Tabletop role-players carry a set of six dice (4, 6, 8, 10, 12 and 20 sides). The dice roll off the table, get lost and need a flat surface. These players want one hand-held mechanical dice roller, shaped like an old pocket watch, that replaces the whole set. They work it with one thumb on the crown, with no battery, and read the result in the hand. It is also bought as a gift, so both faces should look ornamented. It is a middle-priced product.

Each side of a die must have the same chance. A settled result must stay put when the roller is passed round the table. Our illustrator adds the numerals later; the product must give each one a flat, visible field. The roller is used indoors and carried in a bag. Anything that wears out must be replaceable by the player without tools.

We are a small maker of game accessories, with filament and resin printers, a laser cutter, a pillar drill and a hand-assembly bench. We buy stock hardware, and outside firms do machining, casting, moulding and sheet metal for us.

| Target or limit | Value |
|---|---|
| Yearly volume | 150 |
| Case diameter | 90 mm at most |
| Thickness over ornament | 35 mm at most |
| Height with crown | 110 mm at most |
| Mass | 80 g at most |
| Visible height of each number field at the reading mark | 3.5 mm at least |
| Thumb travel | 10 mm at most |
| Thumb force at full travel | 6 N at most |
| Hard push on the crown at the end of its travel | 30 N without damage |
| Brisk press (full travel in 0.05 s, then held) | runs through every number of each die at least once |
| Service temperature | up to 40 °C |

---

**1. Six dice on two wheels**

The dice decide the layout. A wheel gives fair results if its number of stops is a multiple of every die on it. One wheel for all six dice needs 120 stops and six rings of numbers. In a 90 mm case such a wheel has a radius of about 37 mm. Six rings between radii 11.9 and 35.8 are then 4.0 mm wide, or 3.3 mm after a 0.7 mm dividing line. That misses the 3.5 mm field.

Two wheels, back to back, solve both problems. Dice of 20, 10 and 4 sides share 20 stops, and dice of 12, 8 and 6 share 24. Each wheel has three rings 6.3 mm wide, and each face of the watch has its own window. Every cell line lies half a step from the stops, so the pointer never rests on a line.

**2. Case size, from the numbers outwards**

- The rings end at radius 30.8 and the wheel at 32.
- Round the back wheel there is 2 mm of air, then a carrier wall and the ring's bore at 36.
- A 4 mm ring wall makes the case 80 mm across.

The rim is 25 mm thick. The lily on each cover stands higher, at 15.6 mm from the middle plane, so the whole is 31.2 mm thick.

**3. Material and process**

A ring of this section has about π × (40² − 36²) × 25 = 24 cm³. In aluminium that is 64 g, which leaves 16 g for everything else. In PLA it is 30 g at most. At 150 a year, ten different moulds would never pay, so ten of the made shapes are printed in PLA. The eleventh, the flat window pane, is laser-cut from clear acrylic. PETG would stand more heat, but it strings on fine relief and pointed teeth. PLA softens only at about 55–60 °C.

**4. Throwing the wheels and letting them go**

A rack and pinion would stay in mesh, so the wheel could not coast without a clutch. Instead, the crown pushes a sliding latch with one hook for each wheel. Each hook pulls a tooth of a small ratchet gear downwards, then runs out of the tip circle. The stroke is 8 mm. At its end the hook points lie at radius 8.65 beside the 8 mm gear and at 11.0 beside the 10.5 mm gear, so both wheels are free.

A full press in 0.05 s averages 0.16 m/s. With levers of 6.5 and 9 mm, that gives about 25 and 18 rad/s.

The hooks stand on opposite sides, so each wheel turns clockwise as seen from its own face.

**5. Stopping on a number**

The same latch carries two pointed stop teeth. They leave the gears within the first 2.3 mm of the press. On release they enter 26° past the bottom of each gear, push it on to the next gap and lock it there.

The gears differ in size for a reason. The roots of the 24-tooth gear lie at radius 8.4, outside the small gear's 8 mm points. The large gear's stop can therefore stand the latch's full height, straight up from the print bed, and still miss the small gear.

**6. Hooks that click back**

On the return each hook rides over the teeth and gives by up to 1.5 mm. The frame backs it after 1.7 mm. The arms are 11 mm long and lie along the printed layers. They are 0.8 × 2.2 mm for the small gear and 0.6 × 5.4 mm for the large one. With the load 19.8 mm from the root, the 0.8 mm arm sees 1.5 × 19.8 × 0.4 / 2360 = 0.5% strain, where 2360 mm³ is (19.8³ − 8.8³) / 3. The other sees about 0.4%. PLA yields at about 2%, but fatigue isn't shown; the arms must be cycled before release.

**7. Return spring**

A rubber band, 35 mm across and 1.4 mm square, runs over two posts on the carrier and under two pegs on the latch. It is stretched from 110 mm to 157 at rest and 184 at full stroke. Four strands of about 0.86 N, at a slope of 0.79, pull up with about 2.7 N at rest. At full stroke I expect about 4 N. A steel spring would last longer, but a band is easy for the player to find and change.

**8. Wheels that neither sag nor get pinched**

A printed pivot needs about 0.4 mm of play. Over a 6.8 mm hub that lets the rim tilt by 0.4 / 6.8 × 32 = 1.9 mm, and the crown's stem is only 1.4 mm away. So the gears are drilled 2.1 mm for a steel dowel pin of 2 × 26 mm, and the tilt falls to 0.5 mm.

The pin ends in blind holes in both covers, so it also props them apart when a hand squeezes the case. Three PTFE washers carry the wheels, with 0.4 mm of end play in all. Each outer washer is 5 mm across and overlaps the 4 mm key that joins wheel and gear, so it keeps the wheel on.

**9. The 30 N push**

The crown's head lands on the collar, and the collar's flange on the ring, so the latch is spared. The narrowest contact is the ring between the collar's 10.1 mm bore and the head's 10.6 mm lower face: 30 N / 8.1 mm² = 3.7 MPa, which is low against about 50 MPa for PLA, even if rough edges halve the contact.

**10. Opening without tools**

Both covers are the same piece. Three unevenly spaced lugs lock in a 12° twist, and the window can only end up at the top. Sprung fingers click at both ends of the twist and are relaxed at rest. The carrier slides in from the back, its tongues lock the collar, and the back cover shuts it in.

**11. A pane over each window**

Through a bare window a finger could force a wheel clockwise past its stop, or hold it during a press. So a 1.5 mm acrylic pane is pressed in from outside between four crush ribs, with notches for the pointer, the tabs and the lily's point. It lies on a 0.8 mm ledge, 1.7 mm above the wheel. The ledge leaves 18.1 mm of it unsupported, and a 20 N push bends that by about 0.18 × 20 × 18.1² / (3000 × 1.5³) = 0.12 mm.

**Making**

- Case ring: front edge on the bed, so the blind guides open upwards; seats are 45° cones.
- Covers: relief up; axle hole drilled with a depth stop.
- Carrier: plate down; rails and post heads overhang at 45°.
- Latch: flat and solid, so the arms bend along the layers.
- Gears: teeth down and solid; bores drilled through.
- Wheels: face up and solid, for balance and momentum.
- Collar: top face down. Crown: head down.
- Panes: laser-cut from 1.5 mm clear acrylic.
- Bought: band, dowel pin ISO 2338, three M2 PTFE washers of 5 × 0.8 mm.

**Assembly**

1. Feed the latch up into the carrier's rails and hook on the band.
2. Press the collar into the ring, gate to the back.
3. Slide the carrier in from the back. Hold the latch down a little, because without gears it rides 0.6 mm high and its tang would just touch the gate's roof.
4. Hold the latch up and snap the crown on.
5. Press the 20-tooth gear into its wheel. Hold the crown down and lay them in from the front.
6. Add the axle, a washer and the front cover.
7. From the back, add a washer, the second wheel with its gear (crown down), the last washer and the cover.
8. Press a pane into each window from outside, down on to its ledge.

**Check against the brief**

- Volume, 150 a year: no moulds or special tooling, but not shown until the print hours are set against your printers' free time.
- Middle price: not shown; print hours, bench time and bought parts must be costed.
- Diameter: met, 80 mm. Thickness: met, 31.2 mm. Height: met, 99.4 mm.
- Mass: to be weighed. Printed solid throughout, the pieces would come to about 100 g with the panes' 2 g, and 59 g of that is the ring and covers. These are printed with a sparse infill, and may weigh 39 g together to stay under 80 g.
- Number field: met. The smallest is the outer ring, where the pointer covers part of the cell and leaves 28.8 − 24.85 = 3.95 mm. The pane's notch for the pointer begins at 28.5, so 3.65 mm of it lies under unbroken pane.
- Equal chances: met in the stop counts, but missed when a slow press or a well-timed release steers a wheel; brisk presses, held until the wheels rest, are to be tested over many rolls.
- Result stays put: met while nobody touches the crown; the band holds a stop tooth in each gear, and the panes keep fingers off the wheels. About 3 N over 2.3 mm frees them, so the crown still needs a guard or catch against stray touches. Whether the ribs hold the panes in through life in a bag is to be tested.
- Thumb travel: met, about 8.1 mm once the band draws the stops home.
- Thumb force: about 4 N expected; to be tested.
- 30 N push: met under the crown's head, 3.7 MPa. Bending of the ring beside the collar's hole must be worked out before release.
- Every number passed: to be tested. Lying flat, the lower wheel slows at about 12 rad/s², so 18² / (2 × 12) = 13.5 rad, or two turns.
- 40 °C: met for softening; creep of the crush ribs and of the pieces under the band's pull is to be tested at that heat. A hot car is too much for PLA.
- Upkeep without tools: met for the band and the panes. Twist off the back cover, hold the crown down, and lift off the washer and wheel to reach the band. A scratched pane is pushed out from behind, with its cover off. Missed for the latch, should its points wear: freeing it from the crown takes tweezers. The crown's snap must let go at a firm pull by hand; that pull has to be found by trial, so that the crown doesn't come off in a bag, or fly off when the thumb slips and the band throws it up.

**Trade-offs and open points**

- A slow press moves a wheel only a few cells, so a patient player can steer it. Letting go early also cuts the roll short, and lets the thumb pick a number as a wheel creeps to rest. Can you accept a roller that is fair only when pressed briskly and held until the wheels rest? If not, the crown must load a spring that throws the wheels through many turns, however slowly it is pressed, and the mechanism, not the thumb, must time the stops, which means a new movement that the model doesn't yet have.
- A stop point that prints blunt may now and then stand on a tooth. The crown then stays low, and the player presses again.
- The band perishes in a year or two.
- A dowel at the long end of its tolerance spreads the covers and can double the end play; one at the short end lets a hard squeeze pinch the wheels. The pins must be sorted by length.
- Only 0.9 mm of cover is left beyond the drilled axle hole, where the pin bears in a squeeze. The covers must be solid there, and the squeeze they stand is yet to be worked out.
- The pane's notches leave slits under 1 mm wide round the tabs and the pointer, so fine dust still gets in.

**Still missing from the model**

The model that follows doesn't yet have a crown that pulls off by hand, or a guard or catch that keeps stray touches from pressing it. Both hold up its release, and so does your answer on slow presses and early letting go.

design.py (build123d, millimetres) builds the pieces and their assembly, and ends with product, the parts list, where each made piece names the folder of its shop programs. Its other words: bodies: what moves as one, the first standing still; joins: how the copies of a body hold; joints: a tree, each at 0 in the pose drawn; after: joints that move first; stops: copies that meet at the end of a range; followers: pushed along until they touch; springs: their two ends; order: each copy with the way it comes from, and how far; show: about six seconds of the product at work; stands: false if it is held, hung or bolted down; pushed: stays until it is moved on; in_place: wound, tied or threaded where it sits; limbs: a latch, tab or flap that bends as part of its piece; yearly: how many are made in a year; spec: the ratings, loads, sizes and flows of such a product.

FILE: design.py
"""Pocket-watch dice spinner. The crown drives a latch, whose hooks flick two number wheels; a rubber band returns it and stops them."""
from collections import namedtuple
from math import acos, atan2, cos, degrees, radians, sin, tan

from build123d import *


# Depths (_AT) run from the middle plane of the case; radii and heights from the axis of the wheels.
PLAY = 0.2  # sliding fits, on each side
SNUG = 0.1  # pieces that are pushed into place, on each side
ROOM = 0.6  # between pieces that pass each other
LEAD = 0.3  # lead-in chamfers
EASE = 0.2  # broken edges

# Case ring
CASE_R, FACE_R, SEAT_R = 40, 38.2, 37
CASE_HALF, CREST_HALF = 12.5, 8  # half the thickness, and half the straight part of the rim
BORE_R = 36
GUIDE_W, GUIDE_ANGLES = 4, (-40, 50, 130, 220)

# Cover
COVER_R, RIM_R = 36.85, 35.6
COVER_AT, GROUND = 8.2, 2.8  # its inner face, and the plate under the relief
RELIEF = CASE_HALF - COVER_AT - GROUND
BEVEL = 0.3
ROOT, SKIRT = 0.2, 0.5  # the relief starts so far below the ground; petals are upright so far above it
SPIGOT_R, SPIGOT_H = 35.85, 2
LUG_ANGLES = (-90, 20, 160)  # a bayonet; uneven, so that the window can only stand at the top
LUG_H, LUG_ARC, TWIST = 0.6, 10, 12  # a twist to the left, of about 0.2 N m, frees the cover
FINGER_R, FINGER_T, FINGER_H = 34.3, 1.4, 1  # outer face of the spring beside each lug, which keeps the cover from turning
FINGER_ROOT, FINGER_ARC, NOSE_ANGLE = -41, 21, -22  # degrees from the lug
TUNNEL_H, GABLE, PORT_ARC = 2, 0.8, 7  # the finger's tunnel, the slopes of its roof, and the opening for the nose
NOSE_W, NOSE_H, NOSE_BITE = 2.8, 1, 0.5  # flanks of 35 degrees
BEADS, BEAD_D, BEAD_CIRCLE_R, BEAD_LIFT = 60, 3, 33.75, 0.4
WINDOW_R, WINDOW_INNER_R, WINDOW_ANGLE = 30.6, 10.5, 90
FRAME_W, FRAME_H = 1.3, 1.7
POINTER_W, POINTER_R = 3.4, 28.8
PANE_T, PANE_RADII, PANE_TURN = 1.5, (11.1, 30.3), 2  # a clear pane, and how many degrees it stays off the window's sides
PANE_SEAT, PANE_LIP, PANE_LIP_TURN = 0.8, 1, 4  # the ledge under it: thickness, and reach into the window in mm and in degrees
PANE_GAP, PANE_GRIPS = 0.3, (60, 120)  # room in its notches, and where ribs grip its inner and outer edges
TABS = ((26.7, 3.3), (19.9, 2.2), (13.1, 1.4))  # radius, and reach into the window
TAB_SIDE = ((3.1, -7), (3, -4.2), (3.3, -1.7), (2.9, 0.2))
TAB_H, TAB_SLOPE = 2.8, 20

# Scrollwork of the right half: x, y and width along each stroke
STEMS = (
    ((0.5, -30.6, 2), (0.6, -25.8, 1.8), (1.6, -22.9, 1.7), (4.5, -20.2, 2), (8, -16.6, 2), (11.3, -12.7, 2),
     (13.7, -9, 1.8), (15, -5, 1.7), (15.3, -1, 1.7), (14.6, 2.3, 2), (12, 4.3, 2.3), (8.5, 4.9, 2.3),
     (5.5, 4, 2.2), (2.8, 0.6, 1.6)),
    ((10.6, -13.5, 1.4), (12.8, -12.1, 1.9), (15.5, -11.9, 2), (18.7, -13.3, 2), (20.9, -16.3, 2), (21.1, -19.3, 2),
     (19.2, -21.8, 2), (16, -22.4, 2.2), (12, -22.2, 2), (8, -22.5, 2.1), (5.3, -24.2, 2.2), (4.5, -26.8, 2.1),
     (5.8, -28.6, 1.9), (8.2, -28.4, 1.9), (9.5, -26.6, 1.9), (9.4, -25, 1.9), (8.5, -24.3, 1.2)),
    ((15, 1.5, 1.2), (16.8, -2, 1.7), (17.7, -6, 1.8), (19.3, -9.4, 2), (22, -10.9, 2.2), (25.3, -10.5, 2.2),
     (28, -8.1, 2.1), (28.9, -4.8, 2.1), (28, -2.1, 2), (25.7, -1, 2.1), (23.6, -2, 2), (23.3, -4.3, 1.9),
     (24.8, -6.1, 1.8), (26.4, -5.6, 1.7), (26.7, -4.3, 1.5), (25.9, -3.6, 1.2)),
    ((12, 4.3, 1.6), (15.5, 3.3, 2), (18.5, 1.4, 1.8), (22, 0.5, 1.7), (25.5, 1.6, 1.8), (28.2, 4.3, 1.8),
     (28.6, 7.3, 1.9), (27, 9.5, 2), (23.5, 10, 1.9), (20, 9.5, 2), (18, 7.7, 1.9), (15.8, 6.5, 1.9),
     (13.8, 7.3, 1.8), (13.6, 9.3, 1.7), (15, 10.3, 1.6), (16.2, 9.6, 1.4), (16.2, 8.6, 1.2)),
    ((21.5, 10, 1.4), (19.5, 11.9, 1.9), (19.2, 14.3, 2.1), (21, 16.2, 2), (23.8, 16.1, 2), (25.7, 14.2, 2.1),
     (25.2, 12.1, 2), (23.4, 11.8, 1.9), (22.3, 13, 1.4)),
)
LEAVES = (
    ((4.5, 3.2, 1.6), (5.4, 6, 2.6), (4.9, 8.1, 1.9), (3.8, 9.4, 0.9)),
    ((11.8, 4, 1.4), (13.3, 2, 1.3), (13.8, 0.7, 0.9)),
    ((11, -13, 1.4), (12, -10.4, 1.7), (11.6, -8.5, 1.6), (10, -7.8, 1.4), (8.2, -8.5, 0.9)),
    ((4.8, -20, 1.4), (8, -18.6, 2), (9.8, -18.6, 1.9), (10.3, -19.7, 1.4)),
    ((9.1, -27.4, 1.4), (10.9, -26.4, 1.9), (12.1, -27.1, 1.4)),
    ((6.2, -23.4, 1.6), (4.2, -24.8, 2), (2.6, -25, 1.3)),
    ((15.8, -22.4, 1.6), (15.1, -24.3, 1.8), (15.9, -25.4, 1.4)),
    ((21, -17, 1.4), (22.3, -18.7, 1.7), (23.6, -18.3, 1.2)),
    ((17, -22.3, 1.6), (14.3, -21, 2), (13.3, -19.2, 2), (14.3, -17.4, 1.6)),
    ((25.8, -1, 1.4), (28.2, -0.6, 1.7), (29.3, 0.5, 1.7), (29.4, 1.6, 1.2)),
    ((17.9, -6.6, 1.2), (19.7, -7.9, 1.6), (21, -7.4, 1.7), (21.2, -6.4, 1.4)),
    ((23.4, -10.8, 1.4), (24.8, -9.1, 1.7), (24.7, -7.9, 1.6), (23.7, -7.5, 1.1)),
    ((23.6, -11, 1.6), (25.3, -12.6, 2.1), (25.1, -14.4, 2), (23.8, -15, 1.8), (22.8, -14.5, 1.2)),
    ((18.5, 1.4, 1.2), (20.3, -0.3, 2), (20.4, -2.1, 2), (19.3, -2.8, 1.5)),
    ((21.5, 0.5, 1.2), (22.8, 1.4, 1.4), (22.8, 2.3, 1.2), (22.1, 2.6, 0.9)),
    ((26.2, 9.7, 1.4), (26.9, 7.2, 1.6), (26, 4.6, 1.7), (24, 3.6, 1.6), (22.2, 4.9, 1.4)),
    ((20.2, 9.5, 1.2), (17.9, 11.2, 1.7), (16.8, 12.7, 1.5), (16.5, 13.6, 1)),
    ((21.3, 16.3, 1.4), (23, 17.6, 2), (22.8, 19.2, 1.9), (21.8, 19.8, 1.2)),
    ((1.6, -10.6, 1.4), (3.7, -13.1, 1.5), (6, -13.5, 1.5), (7.6, -12.3, 1.6), (7.8, -10.9, 1.5), (7.2, -10.2, 1)),
)
FLOWERS = {  # centre: angle and length of each petal
    (14.5, -17.3): ((90, 3.9), (7, 4.1), (-57, 4.1), (165, 4)),
    (21.9, 5.6): ((92, 3.6), (177, 3.7), (11, 3.2), (247, 2.9)),
}
PETAL = ((0.05, 1.6, 1.3), (0.45, 2.8, 1.5), (0.8, 2.2, 1.3), (1, 0.8, 0.7))  # share of the length, width, height
FLOWER_EYE_D, FLOWER_EYE_H = 2, 2.1

# Lily: x, y, width and height along each petal; its sash: y, half width and height
LILY_SPEAR = ((0, 11.7, 0.5, 1), (0, 10, 3.7, 1.9), (0, 8, 6.6, 2.6), (0, 5.5, 8, 3),
              (0, 3, 7.6, 3), (0, 0, 7.4, 2.9), (0, -3, 7, 2.9), (0, -6.5, 6, 2.9))
LILY_TAIL = ((0, -10, 5.8, 2.8), (0, -12.5, 5.8, 2.6), (0, -15, 4, 2.2), (0, -17, 4.3, 2.2), (0, -19, 3, 1.8), (0, -21.2, 0.5, 0.8))
LILY_WING = ((1.6, -6.5, 4, 2.5), (2.7, -2.8, 4, 2.5), (5.2, -0.4, 3.9, 2.3), (8.2, 0, 4.3, 2.3),
             (10.1, -2, 4, 2.2), (9.9, -4.4, 2.9, 1.8), (8.5, -5.7, 0.9, 0.9))
LILY_SPUR = ((1.2, -12, 1.8, 1.6), (2.8, -14.2, 2.3, 1.7), (3.7, -15.6, 0.9, 0.9))
LILY_SASH = ((-10.8, 5, 4.4), (-8.1, 4.8, 4.2), (-5.4, 5.4, 4.6))
ARCH = (0.63, 0.67)  # a point on a petal's flank, in shares of its half width and height

# Wheels
WHEEL_R, WHEEL_T, WHEEL_AT = 32, 2, 5.3
CELL_RADII = (30.8, 24.5, 18.2, 11.9)
LINE_W, LINE_DEPTH, LINE_FLOOR = 0.7, 0.7, 0.5
CELLS_20 = ((20, 9), (10, 9), (4, -9))  # cells in a ring, and a line's angle clockwise from the pointer
CELLS_12 = ((12, 7.5), (8, 22.5), (6, -22.5))  # every line lies midway between two stops

# Axle: each wheel turns by itself on it, between PTFE washers; the pin also keeps a grip on the covers off the wheels
AXLE_D, AXLE_L = 2, 26  # dowel pin ISO 2338
AXLE_HOLE_D, DRILL_POINT = 2.1, 118
AXLE_SEAT = AXLE_L / 2 - COVER_AT - SNUG  # depth in a cover; the pin's chamfered end reaches into the drill's point
WASHER_D, WASHER_HOLE_D, WASHER_T = 5, 2.2, 0.8  # M2
END_PLAY = 0.1  # on each side of each gear

# Gears: teeth, radius of their points; height of the hook's face at rest, thickness of its arm and shank
Gear = namedtuple("Gear", "teeth radius hook_y arm shank")
GEAR_20 = Gear(20, 8, 2.3, 0.8, 2.8)
GEAR_24 = Gear(24, 10.5, 1.6, 0.6, 1.8)  # its hook is taller, so a thinner arm presses as hard
GEAR_AT = WASHER_T / 2 + END_PLAY
TOOTH_H, TOOTH_RAKE = 2.1, 5
TOOTH_TIP_R, STOP_TIP_R = 0.1, 0.05  # teeth and stops are pointed, so that neither can stand on the other
KEY_L, KEY_W = 9, 4  # narrower than the washer, which so keeps the wheel on
RIB_R, RIB_INSET, CRUSH = 0.6, 1.5, 0.1  # a wheel grips its gear's key by ribs, each drawn so far into it

# Latch, seen from the back, at rest
STROKE = 8
LATCH_T, SLIDE_T, SLIDE_EDGE = 5.4, 2.2, 0.6
SLIDE_HALF, HEAD_BAR_HALF = 17, 14
LATCH_TOP, LATCH_FOOT, BAR_W = 26, -23.5, 4
CORNER_R, FOOT_CHAMFER = 1, 3
TANG_W, TANG_TOP, LEDGE, PRONG_T, PRONG_BARB_H = 4, 35.6, 34.4, 0.9, 0.6
HOOK_BITE, HOOK_RAMP, HOOK_TIP_R, THROAT_R = 1.5, 2.3, 0.15, 0.3
SHANK_GAP, ARM_INSET = 0.3, 0.9  # from the teeth's points out to the shank, and in to the middle of the arm
CRANK_YS, ARM_ROOT = (-2.5, -6.5), -17.5  # where the shank ends, and the arm begins and ends
HOOK_ROOM, HOOK_SWING = 1.7, 4  # how far a hook gives before the frame backs it, and the degrees that it needs
STOP_PLAY = 0.1  # as drawn; the band takes it up
STOP_ANGLE, STOP_FOOT = 26, (-5, 3)  # from the bottom of a gear on to its stop; the sides of the stop's foot

# Band: a loop of 35 x 1.4, 110 long when slack. It is stretched to 157 at rest (about 2.7 N on the crown) and to 184 at full stroke (about 4 N).
BAND_T, BAND_AT = 1.2, 0.6  # as stretched
SPOOL_D, SPOOL_HEAD_D, PEG_HEAD_D = 4, 5.6, 7.4
POST_X, POST_Y = 24, -4
PEG_X, PEG_Y = 11, -20.5

# Carrier
PLATE_T, FLOOR_AT, WALL = 1.4, 2.8, 2
RAIL_W, RAIL_H, RAIL_LIP, RAIL_END = 3, 2.8, 0.8, -28

# Collar and crown
COLLAR_D, COLLAR_TOP_D, COLLAR_BULGE, COLLAR_TOP = 20.4, 17.8, 39, 41.8
COLLAR_SEAT, SLEEVE_D, SLEEVE_END = 38.6, 14, 32.7
SLEEVE_TIGHT = 0.08  # on the diameter, against rattling; the carrier's tongues hold the collar in
TONGUE_Y, TONGUE_H = 34.2, 0.9
STEM_D = 9.7
STEM_FLATS, FLATS_END = 7.8, 40.8
RELEASE_W = 2
HEAD_D, HEAD_EDGE_D, HEAD_CONE_D, HEAD_END_D = 16.8, 16.2, 15.8, 10.6
HEAD_H, HEAD_CONE_H, FACETS = 9.6, 2.5, 20
HEAD_AT = COLLAR_TOP + STROKE
ENGRAVING_W, ENGRAVING_DEPTH = 0.45, 0.3
ENGRAVING = (  # right half: x, and height above the collar
    ((3.4, 7), (2.5, 7.5), (1.8, 6.6), (2.3, 5.5), (3.6, 4.9)),
    ((0.1, 6.8), (0.5, 6), (1, 5), (2.4, 4.4), (3.3, 3.2), (2.6, 2), (1.3, 2.2), (1, 3.4)),
    ((0.1, 0.5), (1.6, 1.2), (3.4, 1.1)),
)


def polar(radius, angle):
    return Vector(radius * cos(radians(angle)), radius * sin(radians(angle)))


def stations(rows):
    """Each row's point on a smooth path, and the unit vector along the path there."""
    points = [Vector(row[0], row[1]) for row in rows]
    path = Edge.make_spline(points)
    return [(point, path.tangent_at(point)) for point in points]


def outline(rows, inset=0.0):
    """The round-ended outline of a stroke through rows of x, y and width."""
    spokes = [(point, way * (row[2] / 2 - inset)) for (point, way), row in zip(stations(rows), rows)]
    left, right = ([point + spoke.rotate(Axis.Z, turn) for point, spoke in spokes] for turn in (90, -90))
    (first, back), (last, ahead) = spokes[0], spokes[-1]
    return Wire([
        Edge.make_spline(right), Edge.make_three_point_arc(right[-1], last + ahead, left[-1]),
        Edge.make_spline(left[::-1]), Edge.make_three_point_arc(left[0], first - back, right[0]),
    ])


def vine(rows, height):
    """A flat-topped stroke with bevelled sides, standing on the cover's ground."""
    foot, top = Pos(Z=GROUND - ROOT) * outline(rows, -BEVEL / 3), Pos(Z=GROUND + height) * outline(rows, BEVEL)
    return Solid.make_loft([foot, top], ruled=True)


def petal(rows):
    """A ridged petal on the cover's ground: pointed arches, lofted through rows of x, y, width and height."""
    arches = []
    for (point, way), (_, _, width, height) in zip(stations(rows), rows):
        side, rise, drop = way.rotate(Axis.Z, 90) * width / 2, Vector(0, 0, height), Vector(0, 0, SKIRT + ROOT)
        mid = point + Vector(0, 0, GROUND + SKIRT)
        flanks = [Edge.make_three_point_arc(mid + out, mid + out * ARCH[0] + rise * ARCH[1], mid + rise) for out in (side, -side)]
        skirt = Wire.make_polygon([mid - side, mid - side - drop, mid + side - drop, mid + side], close=False)
        arches.append(Wire([*flanks, *skirt.edges()]))
    return Solid.make_loft(arches)


def spool(foot, seat, head_d):
    """A post for the band, from height foot, with the band's groove at height seat."""
    base, neck, head = SPOOL_HEAD_D / 2, SPOOL_D / 2, head_d / 2
    low, high = seat - SNUG, seat + BAND_T + SNUG
    top = high + head - neck + 2 * EASE
    with BuildPart() as post:
        with BuildSketch(Plane.XZ):
            Polygon((0, foot), (base, foot), (base, low), (neck, low), (neck, high), (head, high + head - neck),
                    (head, top), (0, top), align=None)
        revolve(axis=Axis.Z)
    return post.part


def teeth(gear):
    """Point and root of each tooth in turn. They are driven clockwise, and the first gap holds the stop."""
    root = gear.radius - TOOTH_H
    rake = degrees(TOOTH_H * tan(radians(TOOTH_RAKE)) / root)
    angles = [360 * k / gear.teeth - 90 - STOP_ANGLE for k in range(gear.teeth)]
    return [point for angle in angles for point in (polar(gear.radius, angle + rake), polar(root, angle))]


def arcs(section, start, sweep):
    """A section in radius and height, swept round beside each lug; start is measured from the lug's middle."""
    with BuildPart() as swept:
        for angle in LUG_ANGLES:
            with BuildSketch(Plane.XZ.rotated((0, 0, angle + start))):
                Polygon(*section, align=None)
            revolve(axis=Axis.Z, revolution_arc=sweep)
    return swept.part


def noses(turn=0, play=0.0):
    """The noses of a cover's fingers; with play, their notches in the ring."""
    with BuildSketch() as points:
        with Locations(*[Rot(Z=angle + NOSE_ANGLE + turn) * Pos(BORE_R + NOSE_BITE + play, 0) for angle in LUG_ANGLES]):
            Polygon((0, 0), (-NOSE_H, NOSE_W / 2), (-3 * NOSE_H, NOSE_W / 2), (-3 * NOSE_H, -NOSE_W / 2), (-NOSE_H, -NOSE_W / 2), align=None)
    return points.sketch


def bayonet_seat():
    """What the ring gives up for one cover: a gate and a channel for each lug, and a notch for each nose, shut and open."""
    half, outer = LUG_ARC / 2 + degrees(PLAY / SEAT_R), SEAT_R + SNUG
    cone, roof = outer - SPIGOT_R, LUG_H + COVER_R - SPIGOT_R + SNUG
    with BuildPart() as seat:
        for top, start, sweep in ((roof, -half, TWIST), (GROUND + RELIEF, TWIST - half, 2 * half)):
            add(arcs(((SPIGOT_R, -SNUG - cone), (outer, -SNUG), (outer, top - cone), (SPIGOT_R, top)), start, sweep))
        with BuildSketch(Plane.XY.offset(-2 * PLAY)):
            add([noses(turn, SNUG) for turn in (0, TWIST)])
        extrude(amount=GROUND + RELIEF)
    return seat.part


def make_case_ring():
    neck = COVER_AT + SPIGOT_H - SPIGOT_R  # the covers' conical seats lie at this depth plus the radius
    with BuildPart() as ring:
        with BuildSketch(Plane.XZ):
            with BuildLine():
                crest = Line((CASE_R, 0), (CASE_R, CREST_HALF))
                TangentArc(crest @ 1, (FACE_R, CASE_HALF), tangent=crest % 1)
                Polyline((FACE_R, CASE_HALF), (SEAT_R + EASE, CASE_HALF), (SEAT_R, CASE_HALF - EASE),
                         (SEAT_R, neck + SEAT_R), (BORE_R, neck + BORE_R), (BORE_R, 0))
                mirror(about=Plane.XZ)
            make_face()
        revolve(axis=Axis.Z)
        # Bayonets for the covers, and blind guides for the carrier
        with Locations(Pos(Z=COVER_AT), Rot(Y=180) * Pos(Z=COVER_AT)):
            add(bayonet_seat(), mode=Mode.SUBTRACT)
        with BuildSketch(Plane.XY.offset(FLOOR_AT + PLATE_T)):
            with Locations(*[Rot(Z=angle) for angle in GUIDE_ANGLES]):
                Rectangle(SEAT_R - SNUG, GUIDE_W, align=(Align.MIN, Align.CENTER))
        extrude(amount=-2 * CASE_HALF, mode=Mode.SUBTRACT)
        # Hole and seat for the collar; the hole prints lying, so it has a roof of 45 degrees
        with BuildSketch(Plane.XZ):
            Rectangle(SLEEVE_D / 2, SLEEVE_D / 2, align=Align.MIN, rotation=-135)
            Rectangle(2 * SLEEVE_D, SLEEVE_D + 2 * PLAY, mode=Mode.INTERSECT)
            Circle(SLEEVE_D / 2)
        extrude(amount=-CASE_R, mode=Mode.SUBTRACT)
        with BuildSketch(Plane.XZ.offset(-COLLAR_SEAT)):
            Circle(COLLAR_D / 2 + PLAY)
        extrude(amount=-CASE_R, mode=Mode.SUBTRACT)
    return ring.part


def scrollwork():
    """The relief of the right half of the cover, with the lily's wing."""
    with BuildPart() as half:
        for rows in STEMS + LEAVES:
            add(vine(rows, RELIEF))
        for centre, petals in FLOWERS.items():
            for angle, length in petals:
                with Locations(Pos(centre) * Rot(Z=angle)):
                    add(petal([(share * length, 0, width, height) for share, width, height in PETAL]))
            with Locations((*centre, GROUND - ROOT)):
                Cylinder(FLOWER_EYE_D / 2, FLOWER_EYE_H + ROOT, align=(Align.CENTER, Align.CENTER, Align.MIN))
        add(petal(LILY_WING))
        add(petal(LILY_SPUR))
    return half.part

def tab(reach):
    """A shield that marks one ring of the wheel; its point slopes down into the window."""
    with BuildPart() as shield:
        with BuildSketch():
            with BuildLine():
                Line((0, TAB_SIDE[0][1]), TAB_SIDE[0])
                Spline(*TAB_SIDE)
                SagittaArc(TAB_SIDE[-1], (0, reach), BEVEL)
                mirror(about=Plane.YZ)
            make_face()
        extrude(amount=GROUND + TAB_H)
        top = shield.faces().sort_by(Axis.Z)[-1]
        chamfer(top.edges(), BEVEL, 2 * BEVEL, reference=top)
        split(bisect_by=Plane.XY.rotated((-TAB_SLOPE, 0, 0)).move(Pos(0, -2 * BEVEL, GROUND + TAB_H)), keep=Keep.BOTTOM)
    return shield.part

def make_cover():
    rim, frame = GROUND + RELIEF, GROUND + FRAME_H
    right, left = 90 - WINDOW_ANGLE / 2, 90 + WINDOW_ANGLE / 2
    cone, back = COVER_R - SPIGOT_R, FINGER_R - FINGER_T
    inner, outer, eaves, port = back - NOSE_BITE - LEAD, FINGER_R + ROOM, TUNNEL_H - GABLE, FINGER_H + ROOM
    with BuildPart() as cover:
        # Plate with its spigot and conical seat, and the beads between two raised rings
        with BuildSketch(Plane.XZ):
            Polygon((0, 0), (SPIGOT_R, 0), (SPIGOT_R, SPIGOT_H), (COVER_R, SPIGOT_H + cone), (COVER_R, rim), (RIM_R + EASE, rim), (RIM_R, GROUND),
                    (WINDOW_R + FRAME_W, GROUND), (WINDOW_R + FRAME_W - EASE, frame), (WINDOW_R + EASE, frame), (WINDOW_R, GROUND),
                    (0, GROUND), align=None)
        revolve(axis=Axis.Z)
        with Locations((0, 0, GROUND + BEAD_LIFT)), PolarLocations(BEAD_CIRCLE_R, BEADS):
            Sphere(BEAD_D / 2)
        # Bayonet lugs, and beside each a springy finger in a gabled tunnel, whose nose clicks into the ring
        add(arcs(((SPIGOT_R, 0), (COVER_R, 0), (COVER_R, LUG_H), (SPIGOT_R, LUG_H + cone)), -LUG_ARC / 2, LUG_ARC))
        tunnel = ((inner, 0), (outer, 0), (outer, eaves), (outer - GABLE, TUNNEL_H), (inner + GABLE, TUNNEL_H), (inner, eaves))
        add(arcs(tunnel, FINGER_ROOT, NOSE_ANGLE + PORT_ARC / 2 - FINGER_ROOT), mode=Mode.SUBTRACT)
        add(arcs(((back, 0), (SEAT_R, 0), (SEAT_R, port), (back, port)), NOSE_ANGLE - PORT_ARC / 2, PORT_ARC), mode=Mode.SUBTRACT)
        add(arcs(((back, 0), (FINGER_R, 0), (FINGER_R, FINGER_H), (back, FINGER_H)), FINGER_ROOT, FINGER_ARC))
        extrude(noses(), amount=FINGER_H)
        # Window, with a bar along each side and the pointer
        for angle, hand in ((right, -1), (left, 1)):
            with Locations(Rot(Z=angle) * Pos(Y=hand * (FRAME_W - EASE) / 2)):
                add(vine(((WINDOW_INNER_R - FRAME_W, 0, FRAME_W), (WINDOW_R + EASE, 0, FRAME_W)), FRAME_H))
        for foot, lip, turn in ((PANE_SEAT, 0, 0), (0, PANE_LIP, PANE_LIP_TURN)):  # a ledge is left for the pane
            with BuildSketch(Plane.XZ.rotated((0, 0, right + turn))):
                with Locations((WINDOW_INNER_R + lip, foot)):
                    Rectangle(WINDOW_R - WINDOW_INNER_R - 2 * lip, 2 * frame, align=Align.MIN)
            revolve(axis=Axis.Z, revolution_arc=WINDOW_ANGLE - 2 * turn, mode=Mode.SUBTRACT)
        with BuildSketch():
            Polygon((0, POINTER_R), (POINTER_W / 2, WINDOW_R + EASE), (-POINTER_W / 2, WINDOW_R + EASE), align=None)
        extrude(amount=frame)
        # Crush ribs that grip the pane
        grips = (PANE_RADII[0] + CRUSH - RIB_R, PANE_RADII[1] - CRUSH + RIB_R)
        with BuildSketch():
            with Locations(*[polar(radius, angle) for radius in grips for angle in PANE_GRIPS]):
                Circle(RIB_R)
        extrude(amount=PANE_SEAT + PANE_T)
        # Scrollwork and lily; the plate runs on under the lily's point
        scrolls = scrollwork()
        for relief in (scrolls, scrolls.mirror(Plane.YZ), petal(LILY_SPEAR), petal(LILY_TAIL)):
            add(relief)
        with BuildSketch():
            edge = [(width / 2 + EASE, y + EASE) for _, y, width, _ in LILY_SPEAR[:2]]
            Polygon(*edge[::-1], *[(-x, y) for x, y in edge], align=None)
        extrude(amount=GROUND)
        for y, half_width, height in LILY_SASH:
            with BuildSketch(Plane.XZ.offset(-y)):
                with Locations((0, GROUND - ROOT)):
                    Ellipse(half_width, height + ROOT)
                split(bisect_by=Plane.ZX.offset(GROUND - ROOT))
        loft()
        # One tab for each ring of the wheel, along the window's left side
        for radius, reach in TABS:
            with Locations(Pos(polar(radius, left)) * Rot(Z=left - 180)):
                add(tab(reach))
        # Drilled seat of the axle
        with BuildSketch(Plane.XZ):
            radius = AXLE_HOLE_D / 2
            Polygon((0, 0), (radius, 0), (radius, AXLE_SEAT), (0, AXLE_SEAT + radius / tan(radians(DRILL_POINT / 2))), align=None)
        revolve(axis=Axis.Z, mode=Mode.SUBTRACT)
    return cover.part


def make_pane():
    """A window's clear pane, placed as in the cover; it is notched round the pointer, the lily's point and the tabs."""
    right, left = 90 - WINDOW_ANGLE / 2, 90 + WINDOW_ANGLE / 2
    inner, outer = PANE_RADII
    half, (side, foot) = POINTER_W / 2 + PANE_GAP, TAB_SIDE[-1]
    with BuildPart() as pane:
        with BuildSketch(Plane.XZ.rotated((0, 0, right + PANE_TURN))):
            with Locations((inner, PANE_SEAT)):
                Rectangle(outer - inner, PANE_T, align=Align.MIN)
        revolve(axis=Axis.Z, revolution_arc=WINDOW_ANGLE - 2 * PANE_TURN)
        with BuildSketch():
            Polygon((0, POINTER_R - PANE_GAP), (half, WINDOW_R + EASE), (-half, WINDOW_R + EASE), align=None)
            edge = [(width / 2 + EASE + PANE_GAP, y + EASE + PANE_GAP) for _, y, width, _ in LILY_SPEAR[:2]]
            Polygon(*edge[::-1], *[(-x, y) for x, y in edge], align=None)
            for radius, reach in TABS:
                with Locations(Pos(polar(radius, left)) * Rot(Z=left - 180)):
                    Polygon((0, reach + 2 * PANE_GAP), (-side - 2 * PANE_GAP, foot), (side + 2 * PANE_GAP, foot), align=None)
        extrude(amount=GROUND, mode=Mode.SUBTRACT)
    return pane.part


def make_axle():
    with BuildPart() as axle:
        Cylinder(AXLE_D / 2, AXLE_L, align=(Align.CENTER, Align.CENTER, Align.MIN))
        chamfer(axle.edges().filter_by(GeomType.CIRCLE), EASE)
    return axle.part


def make_washer():
    with BuildPart() as washer:
        with BuildSketch():
            Circle(WASHER_D / 2)
            Circle(WASHER_HOLE_D / 2, mode=Mode.SUBTRACT)
        extrude(amount=WASHER_T)
    return washer.part


def number_wheel(rings):
    with BuildSketch() as groove:
        Polygon((LINE_W / 2, 0), (-LINE_W / 2, 0), (-LINE_FLOOR / 2, -LINE_DEPTH), (LINE_FLOOR / 2, -LINE_DEPTH), align=None)
    with BuildPart() as wheel:
        with BuildSketch():
            Circle(WHEEL_R)
        extrude(amount=WHEEL_T)
        # Engraved circles, and the lines between the cells; the outer lines run out through the rim
        with BuildSketch(Plane.XZ):
            with Locations(*[(radius, WHEEL_T) for radius in CELL_RADII]):
                add(groove.sketch)
        revolve(axis=Axis.Z, mode=Mode.SUBTRACT)
        for (cells, first), outer, inner in zip(rings, (WHEEL_R, *CELL_RADII[1:]), CELL_RADII[1:]):
            line = extrude(Plane.YZ * groove.sketch, amount=outer - inner, dir=(1, 0, 0), mode=Mode.PRIVATE)
            with Locations((0, 0, WHEEL_T)), PolarLocations(inner, cells, start_angle=90 - first):
                add(line, mode=Mode.SUBTRACT)
        with BuildSketch():  # slot for the gear's key, with crush ribs on each side
            Rectangle(KEY_L + 2 * SNUG, KEY_W + 2 * SNUG)
            with GridLocations(KEY_L - 2 * RIB_INSET, KEY_W + 2 * (RIB_R - CRUSH), 2, 2):
                Circle(RIB_R, mode=Mode.SUBTRACT)
            with GridLocations(KEY_L + 2 * (RIB_R - CRUSH), 0, 2, 1):
                Circle(RIB_R, mode=Mode.SUBTRACT)
        extrude(amount=WHEEL_T, mode=Mode.SUBTRACT)
    return wheel.part


def make_wheel_20():
    return number_wheel(CELLS_20)


def make_wheel_12():
    return number_wheel(CELLS_12)


def ratchet(gear):
    """The wheel seats on the whole face of the teeth; the key goes through it either way round. The bore is drilled."""
    with BuildPart() as body:
        with BuildSketch() as rim:
            Polygon(*teeth(gear), align=None)
            fillet([v for v in rim.vertices() if Vector(v).length > gear.radius - TOOTH_H / 2], TOOTH_TIP_R)
        extrude(amount=WHEEL_AT - GEAR_AT)
        with BuildSketch(Plane.XY.offset(WHEEL_AT - GEAR_AT)):
            Rectangle(KEY_L, KEY_W)
        extrude(amount=WHEEL_T)
        chamfer(body.faces().sort_by(Axis.Z)[-1].edges(), LEAD)
        Hole(AXLE_HOLE_D / 2)
    return body.part


def make_gear_20():
    return ratchet(GEAR_20)


def make_gear_24():
    return ratchet(GEAR_24)


def hook_back(gear):
    return gear.radius + SHANK_GAP + gear.shank


def hook_and_stop(gear):
    """For one gear, seen from its wheel. The hook pulls, on a long soft arm in line with the pull, and clicks back over the teeth.
    The stop comes in aslant, moves the wheel on to the next gap and seats there, so that even the slowest press changes the number."""
    tip, shank, back = (gear.radius - HOOK_BITE, gear.hook_y), gear.radius + SHANK_GAP, hook_back(gear)
    inner, outer = (gear.radius - ARM_INSET + side * gear.arm / 2 for side in (-1, 1))
    (high, low), top, foot = CRANK_YS, gear.hook_y + HOOK_RAMP, ARM_ROOT - BAR_W
    ahead, gap, behind = (point - (0, STOP_PLAY) for point in teeth(gear)[:3])
    with BuildSketch() as pair:
        Polygon(tip, (shank, gear.hook_y), (shank, high), (inner, low), (inner, ARM_ROOT), (STOP_FOOT[1], ARM_ROOT), behind, gap, ahead,
                (STOP_FOOT[0], ARM_ROOT), (STOP_FOOT[0], foot), (PEG_X + CORNER_R, foot), (PEG_X + CORNER_R, ARM_ROOT), (outer, ARM_ROOT),
                (outer, low), (back, high), (back, top), (tip[0] + HOOK_RAMP, top), align=None)
        for radius, corners in ((STOP_TIP_R, [gap]), (HOOK_TIP_R, [tip]), (THROAT_R, [(shank, gear.hook_y)]),
                                (CORNER_R, [(inner, ARM_ROOT), (outer, ARM_ROOT), (inner, low), (outer, low)])):
            fillet([pair.vertices().sort_by_distance(corner)[0] for corner in corners], radius)
    return pair.sketch


def fork():
    """The tang: two prongs, whose barbs snap over a ledge in the crown."""
    half = TANG_W / 2
    with BuildSketch() as tang:
        Polygon((0, LATCH_TOP), (half, LATCH_TOP), (half, LEDGE), (half + PRONG_BARB_H, LEDGE), (half - SNUG, TANG_TOP),
                (0, TANG_TOP), align=None)
        mirror(about=Plane.YZ)
        SlotCenterPoint((0, TANG_TOP), (0, LATCH_TOP), TANG_W - 2 * PRONG_T, mode=Mode.SUBTRACT)
    return tang.sketch


def make_latch():
    left, right = -hook_back(GEAR_20) - HOOK_ROOM, hook_back(GEAR_24) + HOOK_ROOM
    with BuildPart() as latch:
        # Frame, with the hook and stop of the smaller gear; the long edges run under the rails
        with BuildSketch() as frame:
            with Locations((0, LATCH_FOOT)):
                Rectangle(2 * SLIDE_HALF, LATCH_TOP - LATCH_FOOT, align=(Align.CENTER, Align.MIN))
            chamfer(frame.vertices().group_by(Axis.Y)[0], FOOT_CHAMFER)
            with Locations((left, ARM_ROOT)):
                RectangleRounded(right - left, LATCH_TOP - BAR_W - ARM_ROOT, CORNER_R, align=Align.MIN, mode=Mode.SUBTRACT)
            add(hook_and_stop(GEAR_20).mirror(Plane.YZ))
        extrude(amount=SLIDE_T, dir=(0, 0, 1))
        chamfer(latch.edges().group_by(Axis.Z)[-1].sort_by(SortBy.LENGTH)[-2:], SLIDE_T - SLIDE_EDGE)
        # Head bar, forked tang, and the hook and stop of the larger gear stand the full height
        with BuildSketch():
            with Locations((0, LATCH_TOP)):
                Rectangle(2 * HEAD_BAR_HALF, BAR_W, align=(Align.CENTER, Align.MAX))
            add(fork())
            add(hook_and_stop(GEAR_24))
        extrude(amount=LATCH_T)
        with Locations((PEG_X, PEG_Y), (-PEG_X, PEG_Y)):
            add(spool(0, LATCH_T / 2 + BAND_AT, PEG_HEAD_D))
    return latch.part


def make_carrier():
    outer, height = BORE_R - SNUG, PLATE_T + FLOOR_AT + COVER_AT - SNUG
    slide_at = PLATE_T + FLOOR_AT - LATCH_T / 2
    with BuildPart() as carrier:
        with BuildSketch():
            Circle(outer)
        extrude(amount=height)
        chamfer(carrier.edges().group_by(Axis.Z)[0], LEAD)
        # The wall is open below, where the latch is fed in
        with BuildSketch(Plane.XY.offset(PLATE_T)):
            Circle(BORE_R - WALL)
            Rectangle(2 * (SLIDE_HALF + RAIL_W), CASE_R, align=(Align.CENTER, Align.MAX))
        extrude(amount=height, mode=Mode.SUBTRACT)
        # Ribs that run in the ring's guides; they stop at the guides' ends in front, and at the back cover behind
        with BuildSketch():
            with Locations(*[Rot(Z=angle) * Pos(BORE_R, 0) for angle in GUIDE_ANGLES]):
                Rectangle(2 * (SEAT_R - BORE_R - PLAY), GUIDE_W - 2 * SNUG)
        extrude(amount=height)
        # Rails, closed at the top by a bar that keeps the latch while the gears are out
        with BuildSketch(Plane.XY.offset(PLATE_T)):
            with Locations((0, RAIL_END)):
                Rectangle(2 * (SLIDE_HALF + RAIL_W), LATCH_TOP + ROOM + WALL - RAIL_END, align=(Align.CENTER, Align.MIN))
        extrude(amount=RAIL_H)
        with BuildSketch(Plane.XZ.offset(-LATCH_TOP - ROOM)):
            half, edge, top = SLIDE_HALF + PLAY, slide_at + SLIDE_EDGE, PLATE_T + RAIL_H
            lip = half - (top - RAIL_LIP - edge)
            Polygon((0, PLATE_T), (half, PLATE_T), (half, edge), (lip, top - RAIL_LIP), (lip, top), (0, top), align=None)
            mirror(about=Plane.YZ)
        extrude(amount=2 * CASE_R, mode=Mode.SUBTRACT)
        # Room for the small gear, the stem and the collar's sleeve, with a tongue on each side that locks the sleeve
        with BuildSketch():
            Circle(GEAR_20.radius + ROOM)
            with Locations((0, LATCH_TOP - STROKE - ROOM)):
                Rectangle(STEM_D + 2 * ROOM, CASE_R, align=(Align.CENTER, Align.MIN))
            with Locations((0, SLEEVE_END - ROOM)):
                Rectangle(SLEEVE_D + 2 * PLAY, CASE_R, align=(Align.CENTER, Align.MIN))
            with Locations((0, TONGUE_Y)), GridLocations(SLEEVE_D + 2 * PLAY, 0, 2, 1):
                RegularPolygon(TONGUE_H, 4, mode=Mode.SUBTRACT)
        extrude(amount=height, mode=Mode.SUBTRACT)
        with Locations((POST_X, POST_Y), (-POST_X, POST_Y)):
            add(spool(PLATE_T, PLATE_T + FLOOR_AT + BAND_AT, SPOOL_HEAD_D))
    return carrier.part


def band_edge(extra):
    """A loop round both posts, with both strands under both pegs, so far outside the band's centre line."""
    wrap = (SPOOL_D + BAND_T) / 2
    under = wrap + BAND_T + SNUG
    wraps = ((-POST_X, POST_Y, wrap), (-PEG_X, PEG_Y, under), (PEG_X, PEG_Y, under),
             (POST_X, POST_Y, wrap), (PEG_X, PEG_Y, -wrap), (-PEG_X, PEG_Y, -wrap))
    turns = [(Vector(x, y), radius + extra) for x, y, radius in wraps]
    runs = []
    for (a, radius_a), (b, radius_b) in zip(turns, turns[1:] + turns[:1]):
        normal = polar(1, degrees(atan2((b - a).Y, (b - a).X) - acos((radius_a - radius_b) / (b - a).length)))
        runs.append(Edge.make_line(a + normal * radius_a, b + normal * radius_b))
    bends = [Edge.make_tangent_arc(run @ 1, run % 1, after @ 0) for run, after in zip(runs, runs[1:] + runs[:1])]
    return Wire(runs + bends)


def make_band():
    with BuildPart() as band:
        with BuildSketch():
            add(Face(band_edge(BAND_T / 2), [band_edge(-BAND_T / 2)]))
        extrude(amount=BAND_T)
    return band.part


def make_collar():
    with BuildPart() as collar:
        with BuildSketch(Plane.XZ):
            with BuildLine():
                side = Polyline((COLLAR_TOP_D / 2, COLLAR_TOP), (0, COLLAR_TOP), (0, COLLAR_SEAT),
                                (COLLAR_D / 2, COLLAR_SEAT), (COLLAR_D / 2, COLLAR_BULGE))
                TangentArc(side @ 1, side @ 0, tangent=(0, 1))
            make_face()
        revolve(axis=Axis.Z)
        with BuildSketch(Plane.XY.offset(SLEEVE_END)):
            Circle((SLEEVE_D + SLEEVE_TIGHT) / 2)
        extrude(amount=COLLAR_SEAT - SLEEVE_END)
        chamfer(collar.faces().sort_by(Axis.Z)[0].edges(), LEAD)
        Cylinder(STEM_D / 2 + PLAY, 2 * HEAD_AT, mode=Mode.SUBTRACT)
        # Groove for the carrier's tongues, and a gate at the back through which the tang comes in
        with BuildSketch(Plane.XZ):
            with Locations((SLEEVE_D / 2 + PLAY, TONGUE_Y)):
                RegularPolygon(TONGUE_H + PLAY, 4)
        revolve(axis=Axis.Z, mode=Mode.SUBTRACT)
        with BuildSketch():
            Rectangle(TANG_W + 2 * (PRONG_BARB_H + ROOM), SLEEVE_D, align=(Align.CENTER, Align.MIN))
        extrude(amount=TANG_TOP + ROOM, mode=Mode.SUBTRACT)
    return collar.part


def make_crown():
    low, high, top = HEAD_AT + HEAD_CONE_H, HEAD_AT + HEAD_H - HEAD_CONE_H, HEAD_AT + HEAD_H
    with BuildPart() as engraving:
        with BuildSketch(Plane.XZ):
            for rows in ENGRAVING:
                add(Face(outline([(x, COLLAR_TOP + y, ENGRAVING_W) for x, y in rows])))
            mirror(about=Plane.YZ)
        extrude(amount=STEM_D, both=True)
        Cylinder(STEM_D / 2 - ENGRAVING_DEPTH, 2 * top, mode=Mode.SUBTRACT)
    with BuildPart() as crown:
        # Stem, and a head with a faceted belt between two cones
        with BuildSketch(Plane.XZ):
            Polygon((0, LATCH_TOP), (STEM_D / 2, LATCH_TOP), (STEM_D / 2, HEAD_AT), (HEAD_END_D / 2, HEAD_AT), (HEAD_CONE_D / 2, low),
                    (HEAD_CONE_D / 2, high), (HEAD_END_D / 2, top), (0, top), align=None)
        revolve(axis=Axis.Z)
        for height, diameter in ((low, HEAD_EDGE_D), ((low + high) / 2, HEAD_D), (high, HEAD_EDGE_D)):
            with BuildSketch(Plane.XY.offset(height)):
                RegularPolygon(diameter / 2, FACETS)
        loft()
        add(engraving.part, mode=Mode.SUBTRACT)
        # Flats that clear the wheels, and the socket for the tang, which widens at the barbs
        with BuildSketch(Plane.XY.offset(LATCH_TOP)):
            Rectangle(HEAD_D, HEAD_D)
            Rectangle(HEAD_D, STEM_FLATS, mode=Mode.SUBTRACT)
        extrude(amount=FLATS_END - LATCH_TOP, mode=Mode.SUBTRACT)
        for foot, width in ((LATCH_TOP, TANG_W), (LEDGE - PLAY, TANG_W + 2 * PRONG_BARB_H)):
            with BuildSketch(Plane.XY.offset(foot)):
                Rectangle(width + 2 * SNUG, LATCH_T + 2 * SNUG)
            extrude(amount=TANG_TOP + ROOM - foot, mode=Mode.SUBTRACT)
        # Cross hole through which tweezers squeeze the prongs, with the crown held down
        with BuildSketch(Plane.YZ):
            with Locations((0, LEDGE - PLAY + RELEASE_W / 2)):
                Rectangle(RELEASE_W, RELEASE_W)
        extrude(amount=STEM_D, both=True, mode=Mode.SUBTRACT)
    return crown.part

if __name__ == "__main__":
    upright = Pos(Z=CASE_R)
    front = upright * Rot(X=90)
    back = front * Rot(Y=180)
    cover, pane, washer, washer_at = make_cover(), make_pane(), make_washer(), COVER_AT - WASHER_T
    assembly = Compound(children=[
        front * make_case_ring(),  # Case ring-1
        front * Pos(Z=COVER_AT) * cover,  # Cover-1
        back * Pos(Z=COVER_AT) * cover,  # Cover-2
        front * Pos(Z=COVER_AT) * pane,  # Pane-1
        back * Pos(Z=COVER_AT) * pane,  # Pane-2
        back * Pos(Z=-FLOOR_AT - PLATE_T) * make_carrier(),  # Carrier-1
        back * Pos(Z=-LATCH_T / 2) * make_latch(),  # Latch-1
        back * Pos(Z=BAND_AT) * make_band(),  # Band-1
        upright * make_collar(),  # Collar-1
        upright * make_crown(),  # Crown-1
        front * Pos(Z=GEAR_AT) * make_gear_20(),  # Gear 20-1
        front * Pos(Z=WHEEL_AT) * make_wheel_20(),  # Wheel 20-1
        back * Pos(Z=GEAR_AT) * make_gear_24(),  # Gear 24-1
        back * Pos(Z=WHEEL_AT) * make_wheel_12(),  # Wheel 12-1
        front * Pos(Z=-AXLE_L / 2) * make_axle(),  # Axle-1
        front * Pos(Z=washer_at) * washer,  # Washer-1
        front * Pos(Z=-WASHER_T / 2) * washer,  # Washer-2
        back * Pos(Z=washer_at) * washer,  # Washer-3
    ])

PRINTED = ("Case ring", "Cover", "Carrier", "Latch", "Collar", "Crown", "Gear 20", "Gear 24", "Wheel 20", "Wheel 12")
AXLE = [0, 0, CASE_R]
BAND_Y = BAND_AT + BAND_T / 2
THROW_20, THROW_12 = 87 * 360 / GEAR_20.teeth, 65 * 360 / GEAR_24.teeth


def hook_limb(gear, hand):
    """The arm of a gear's hook, which bends outward."""
    root = ARM_ROOT + CORNER_R
    low, high = sorted((hand * (gear.radius - HOOK_BITE - SNUG), hand * (hook_back(gear) + ROOM)))
    return {"name": f"hook {gear.teeth}", "of": "Latch-1", "box": [[low, root, -ROOM], [high, gear.hook_y + HOOK_RAMP + ROOM, LATCH_T + SNUG]],
            "at": [-hand * (gear.radius - ARM_INSET), (SLIDE_T - LATCH_T) / 2, CASE_R + root],
            "axis": [0, -hand, 0], "range": [0, HOOK_SWING]}


def cover_step(copy, way):
    """Laid in a little to the left, and twisted home."""
    return {"put": [copy], "turn": {"at": AXLE, "axis": [0, way, 0], "angle": TWIST}, "from": [0, way, 0], "travel": 12}


product = {
    "name": "Pocket-watch dice spinner",
    "yearly": 150,
    "pieces": {
        **{name: {"folder": name.lower().replace(" ", "_"), "material": "PLA", "finish": "#b88a55 plastic"} for name in PRINTED},
        "Pane": {"folder": "pane", "material": "acrylic PMMA", "finish": "clear plastic"},
        "Band": {"bought": "rubber band 35 x 1.4", "material": "rubber NR", "finish": "tan rubber", "grams": 0.2},
        "Axle": {"bought": f"ISO2338 {AXLE_D}x{AXLE_L}"},
        "Washer": {"bought": "ptfe washer M2, 2.2 x 5 x 0.8", "material": "ptfe", "finish": "white plastic", "grams": 0.03},
    },
    "bodies": {
        "case": ["Case ring-1"],
        "latch": ["Latch-1", "Crown-1"],
        "front wheel": ["Wheel 20-1", "Gear 20-1"],
        "back wheel": ["Wheel 12-1", "Gear 24-1"],
    },
    "joins": [  # the collar is only located by its press fit, and is held by the carrier's tongues
        ["Collar-1", "Case ring-1", "press"], ["Cover-1", "Case ring-1", "snap"], ["Cover-2", "Case ring-1", "snap"],
        ["Crown-1", "Latch-1", "snap"], ["Gear 20-1", "Wheel 20-1", "press"], ["Gear 24-1", "Wheel 12-1", "press"],
        ["Pane-1", "Cover-1", "press"], ["Pane-2", "Cover-2", "press"],
    ],
    "joints": [
        {"name": "press", "type": "slide", "on": "case", "moves": "latch", "at": AXLE, "axis": [0, 0, -1], "range": [0, STROKE]},
        {"name": "spin 20", "type": "hinge", "on": "case", "moves": "front wheel", "at": AXLE, "axis": [0, 1, 0], "after": {"press": STROKE}},
        {"name": "spin 12", "type": "hinge", "on": "case", "moves": "back wheel", "at": AXLE, "axis": [0, -1, 0], "after": {"press": STROKE}},
    ],
    "stops": [
        {"joint": "press", "at": 0, "between": ["Latch-1", "Gear 20-1"]},
        {"joint": "press", "at": STROKE, "between": ["Crown-1", "Collar-1"]},
    ],

    "limbs": [hook_limb(GEAR_20, -1), hook_limb(GEAR_24, 1)],
    "followers": [  # a hook throws its wheel, which then runs on by its momentum until the stop tooth drops in
        {"joint": "spin 20", "between": ["Gear 20-1", "hook 20", "Latch-1"], "pushed": True},
        {"joint": "spin 12", "between": ["Gear 24-1", "hook 24", "Latch-1"], "pushed": True},
    ],
    "springs": [{"copy": "Band-1", "from": ["case", [0, BAND_Y, CASE_R + POST_Y]], "to": ["latch", [0, BAND_Y, CASE_R + PEG_Y]]}],
    "order": [
        {"put": ["Case ring-1"]},
        {"put": ["Collar-1"], "from": [0, 0, 1], "travel": 12},
        {"group": "movement", "steps": [
            {"put": ["Carrier-1"]},
            {"put": ["Latch-1"], "from": [0, 0, -1], "travel": 75},
            {"put": ["Band-1"], "in_place": "wound"},  # it is stretched over the posts and pegs
        ]},
        {"put": ["@movement"], "from": [0, 1, 0], "travel": 25},  # its tongues lock the collar
        {"put": ["Crown-1"], "from": [0, 0, 1], "travel": 22},  # a finger holds the latch up through the open back
        {"group": "front rotor", "steps": [{"put": ["Wheel 20-1"]}, {"put": ["Gear 20-1"], "from": [0, 1, 0], "travel": 10}]},
        {"put": ["@front rotor"], "from": [0, -1, 0], "travel": 25},  # the crown is held down while a gear goes in
        {"put": ["Axle-1"], "from": [0, -1, 0], "travel": 30},
        {"put": ["Washer-1"], "from": [0, -1, 0], "travel": 8},
        cover_step("Cover-1", -1),
        {"put": ["Washer-2"], "from": [0, 1, 0], "travel": 16},
        {"group": "back rotor", "steps": [{"put": ["Wheel 12-1"]}, {"put": ["Gear 24-1"], "from": [0, -1, 0], "travel": 10}]},
        {"put": ["@back rotor"], "from": [0, 1, 0], "travel": 20},
        {"put": ["Washer-3"], "from": [0, 1, 0], "travel": 8},
        cover_step("Cover-2", 1),
        {"put": ["Pane-1"], "from": [0, -1, 0], "travel": 10},
        {"put": ["Pane-2"], "from": [0, 1, 0], "travel": 10},
    ],
    "show": [
        {"move": {"press": STROKE}, "seconds": 1.5, "steady": True},
        {"move": {"spin 20": THROW_20 + 27, "spin 12": THROW_12 + 20}, "seconds": 2.8},  # they coast to rest
        {"move": {"press": 5.8}, "seconds": 0.2, "steady": True},
        {"move": {"press": 2.2, "spin 20": THROW_20 - 1, "spin 12": THROW_12 - 1}, "seconds": 0.5, "steady": True},  # the hooks draw them back
        {"move": {"press": 1.4, "hook 20": HOOK_SWING, "hook 24": HOOK_SWING}, "seconds": 0.3},  # the stops enter, and the hooks give
        {"move": {"press": 0, "spin 20": THROW_20, "spin 12": THROW_12}, "seconds": 0.3},  # the stops move the wheels on, and lock them
        {"move": {"hook 20": 0, "hook 24": 0}, "seconds": 0.1},  # the hooks click in
    ],
    "spec": {
        "size": [2 * CASE_R, None, HEAD_AT + HEAD_H + CASE_R],
        "work": [{"drive": "press", "by": "finger", "out": out, "travel": 25} for out in ("spin 20", "spin 12")],  # the least throw
        "loads": [{"joint": "press", "newtons": 30}],
    },
    "stands": False,  # it is held by its rim
}
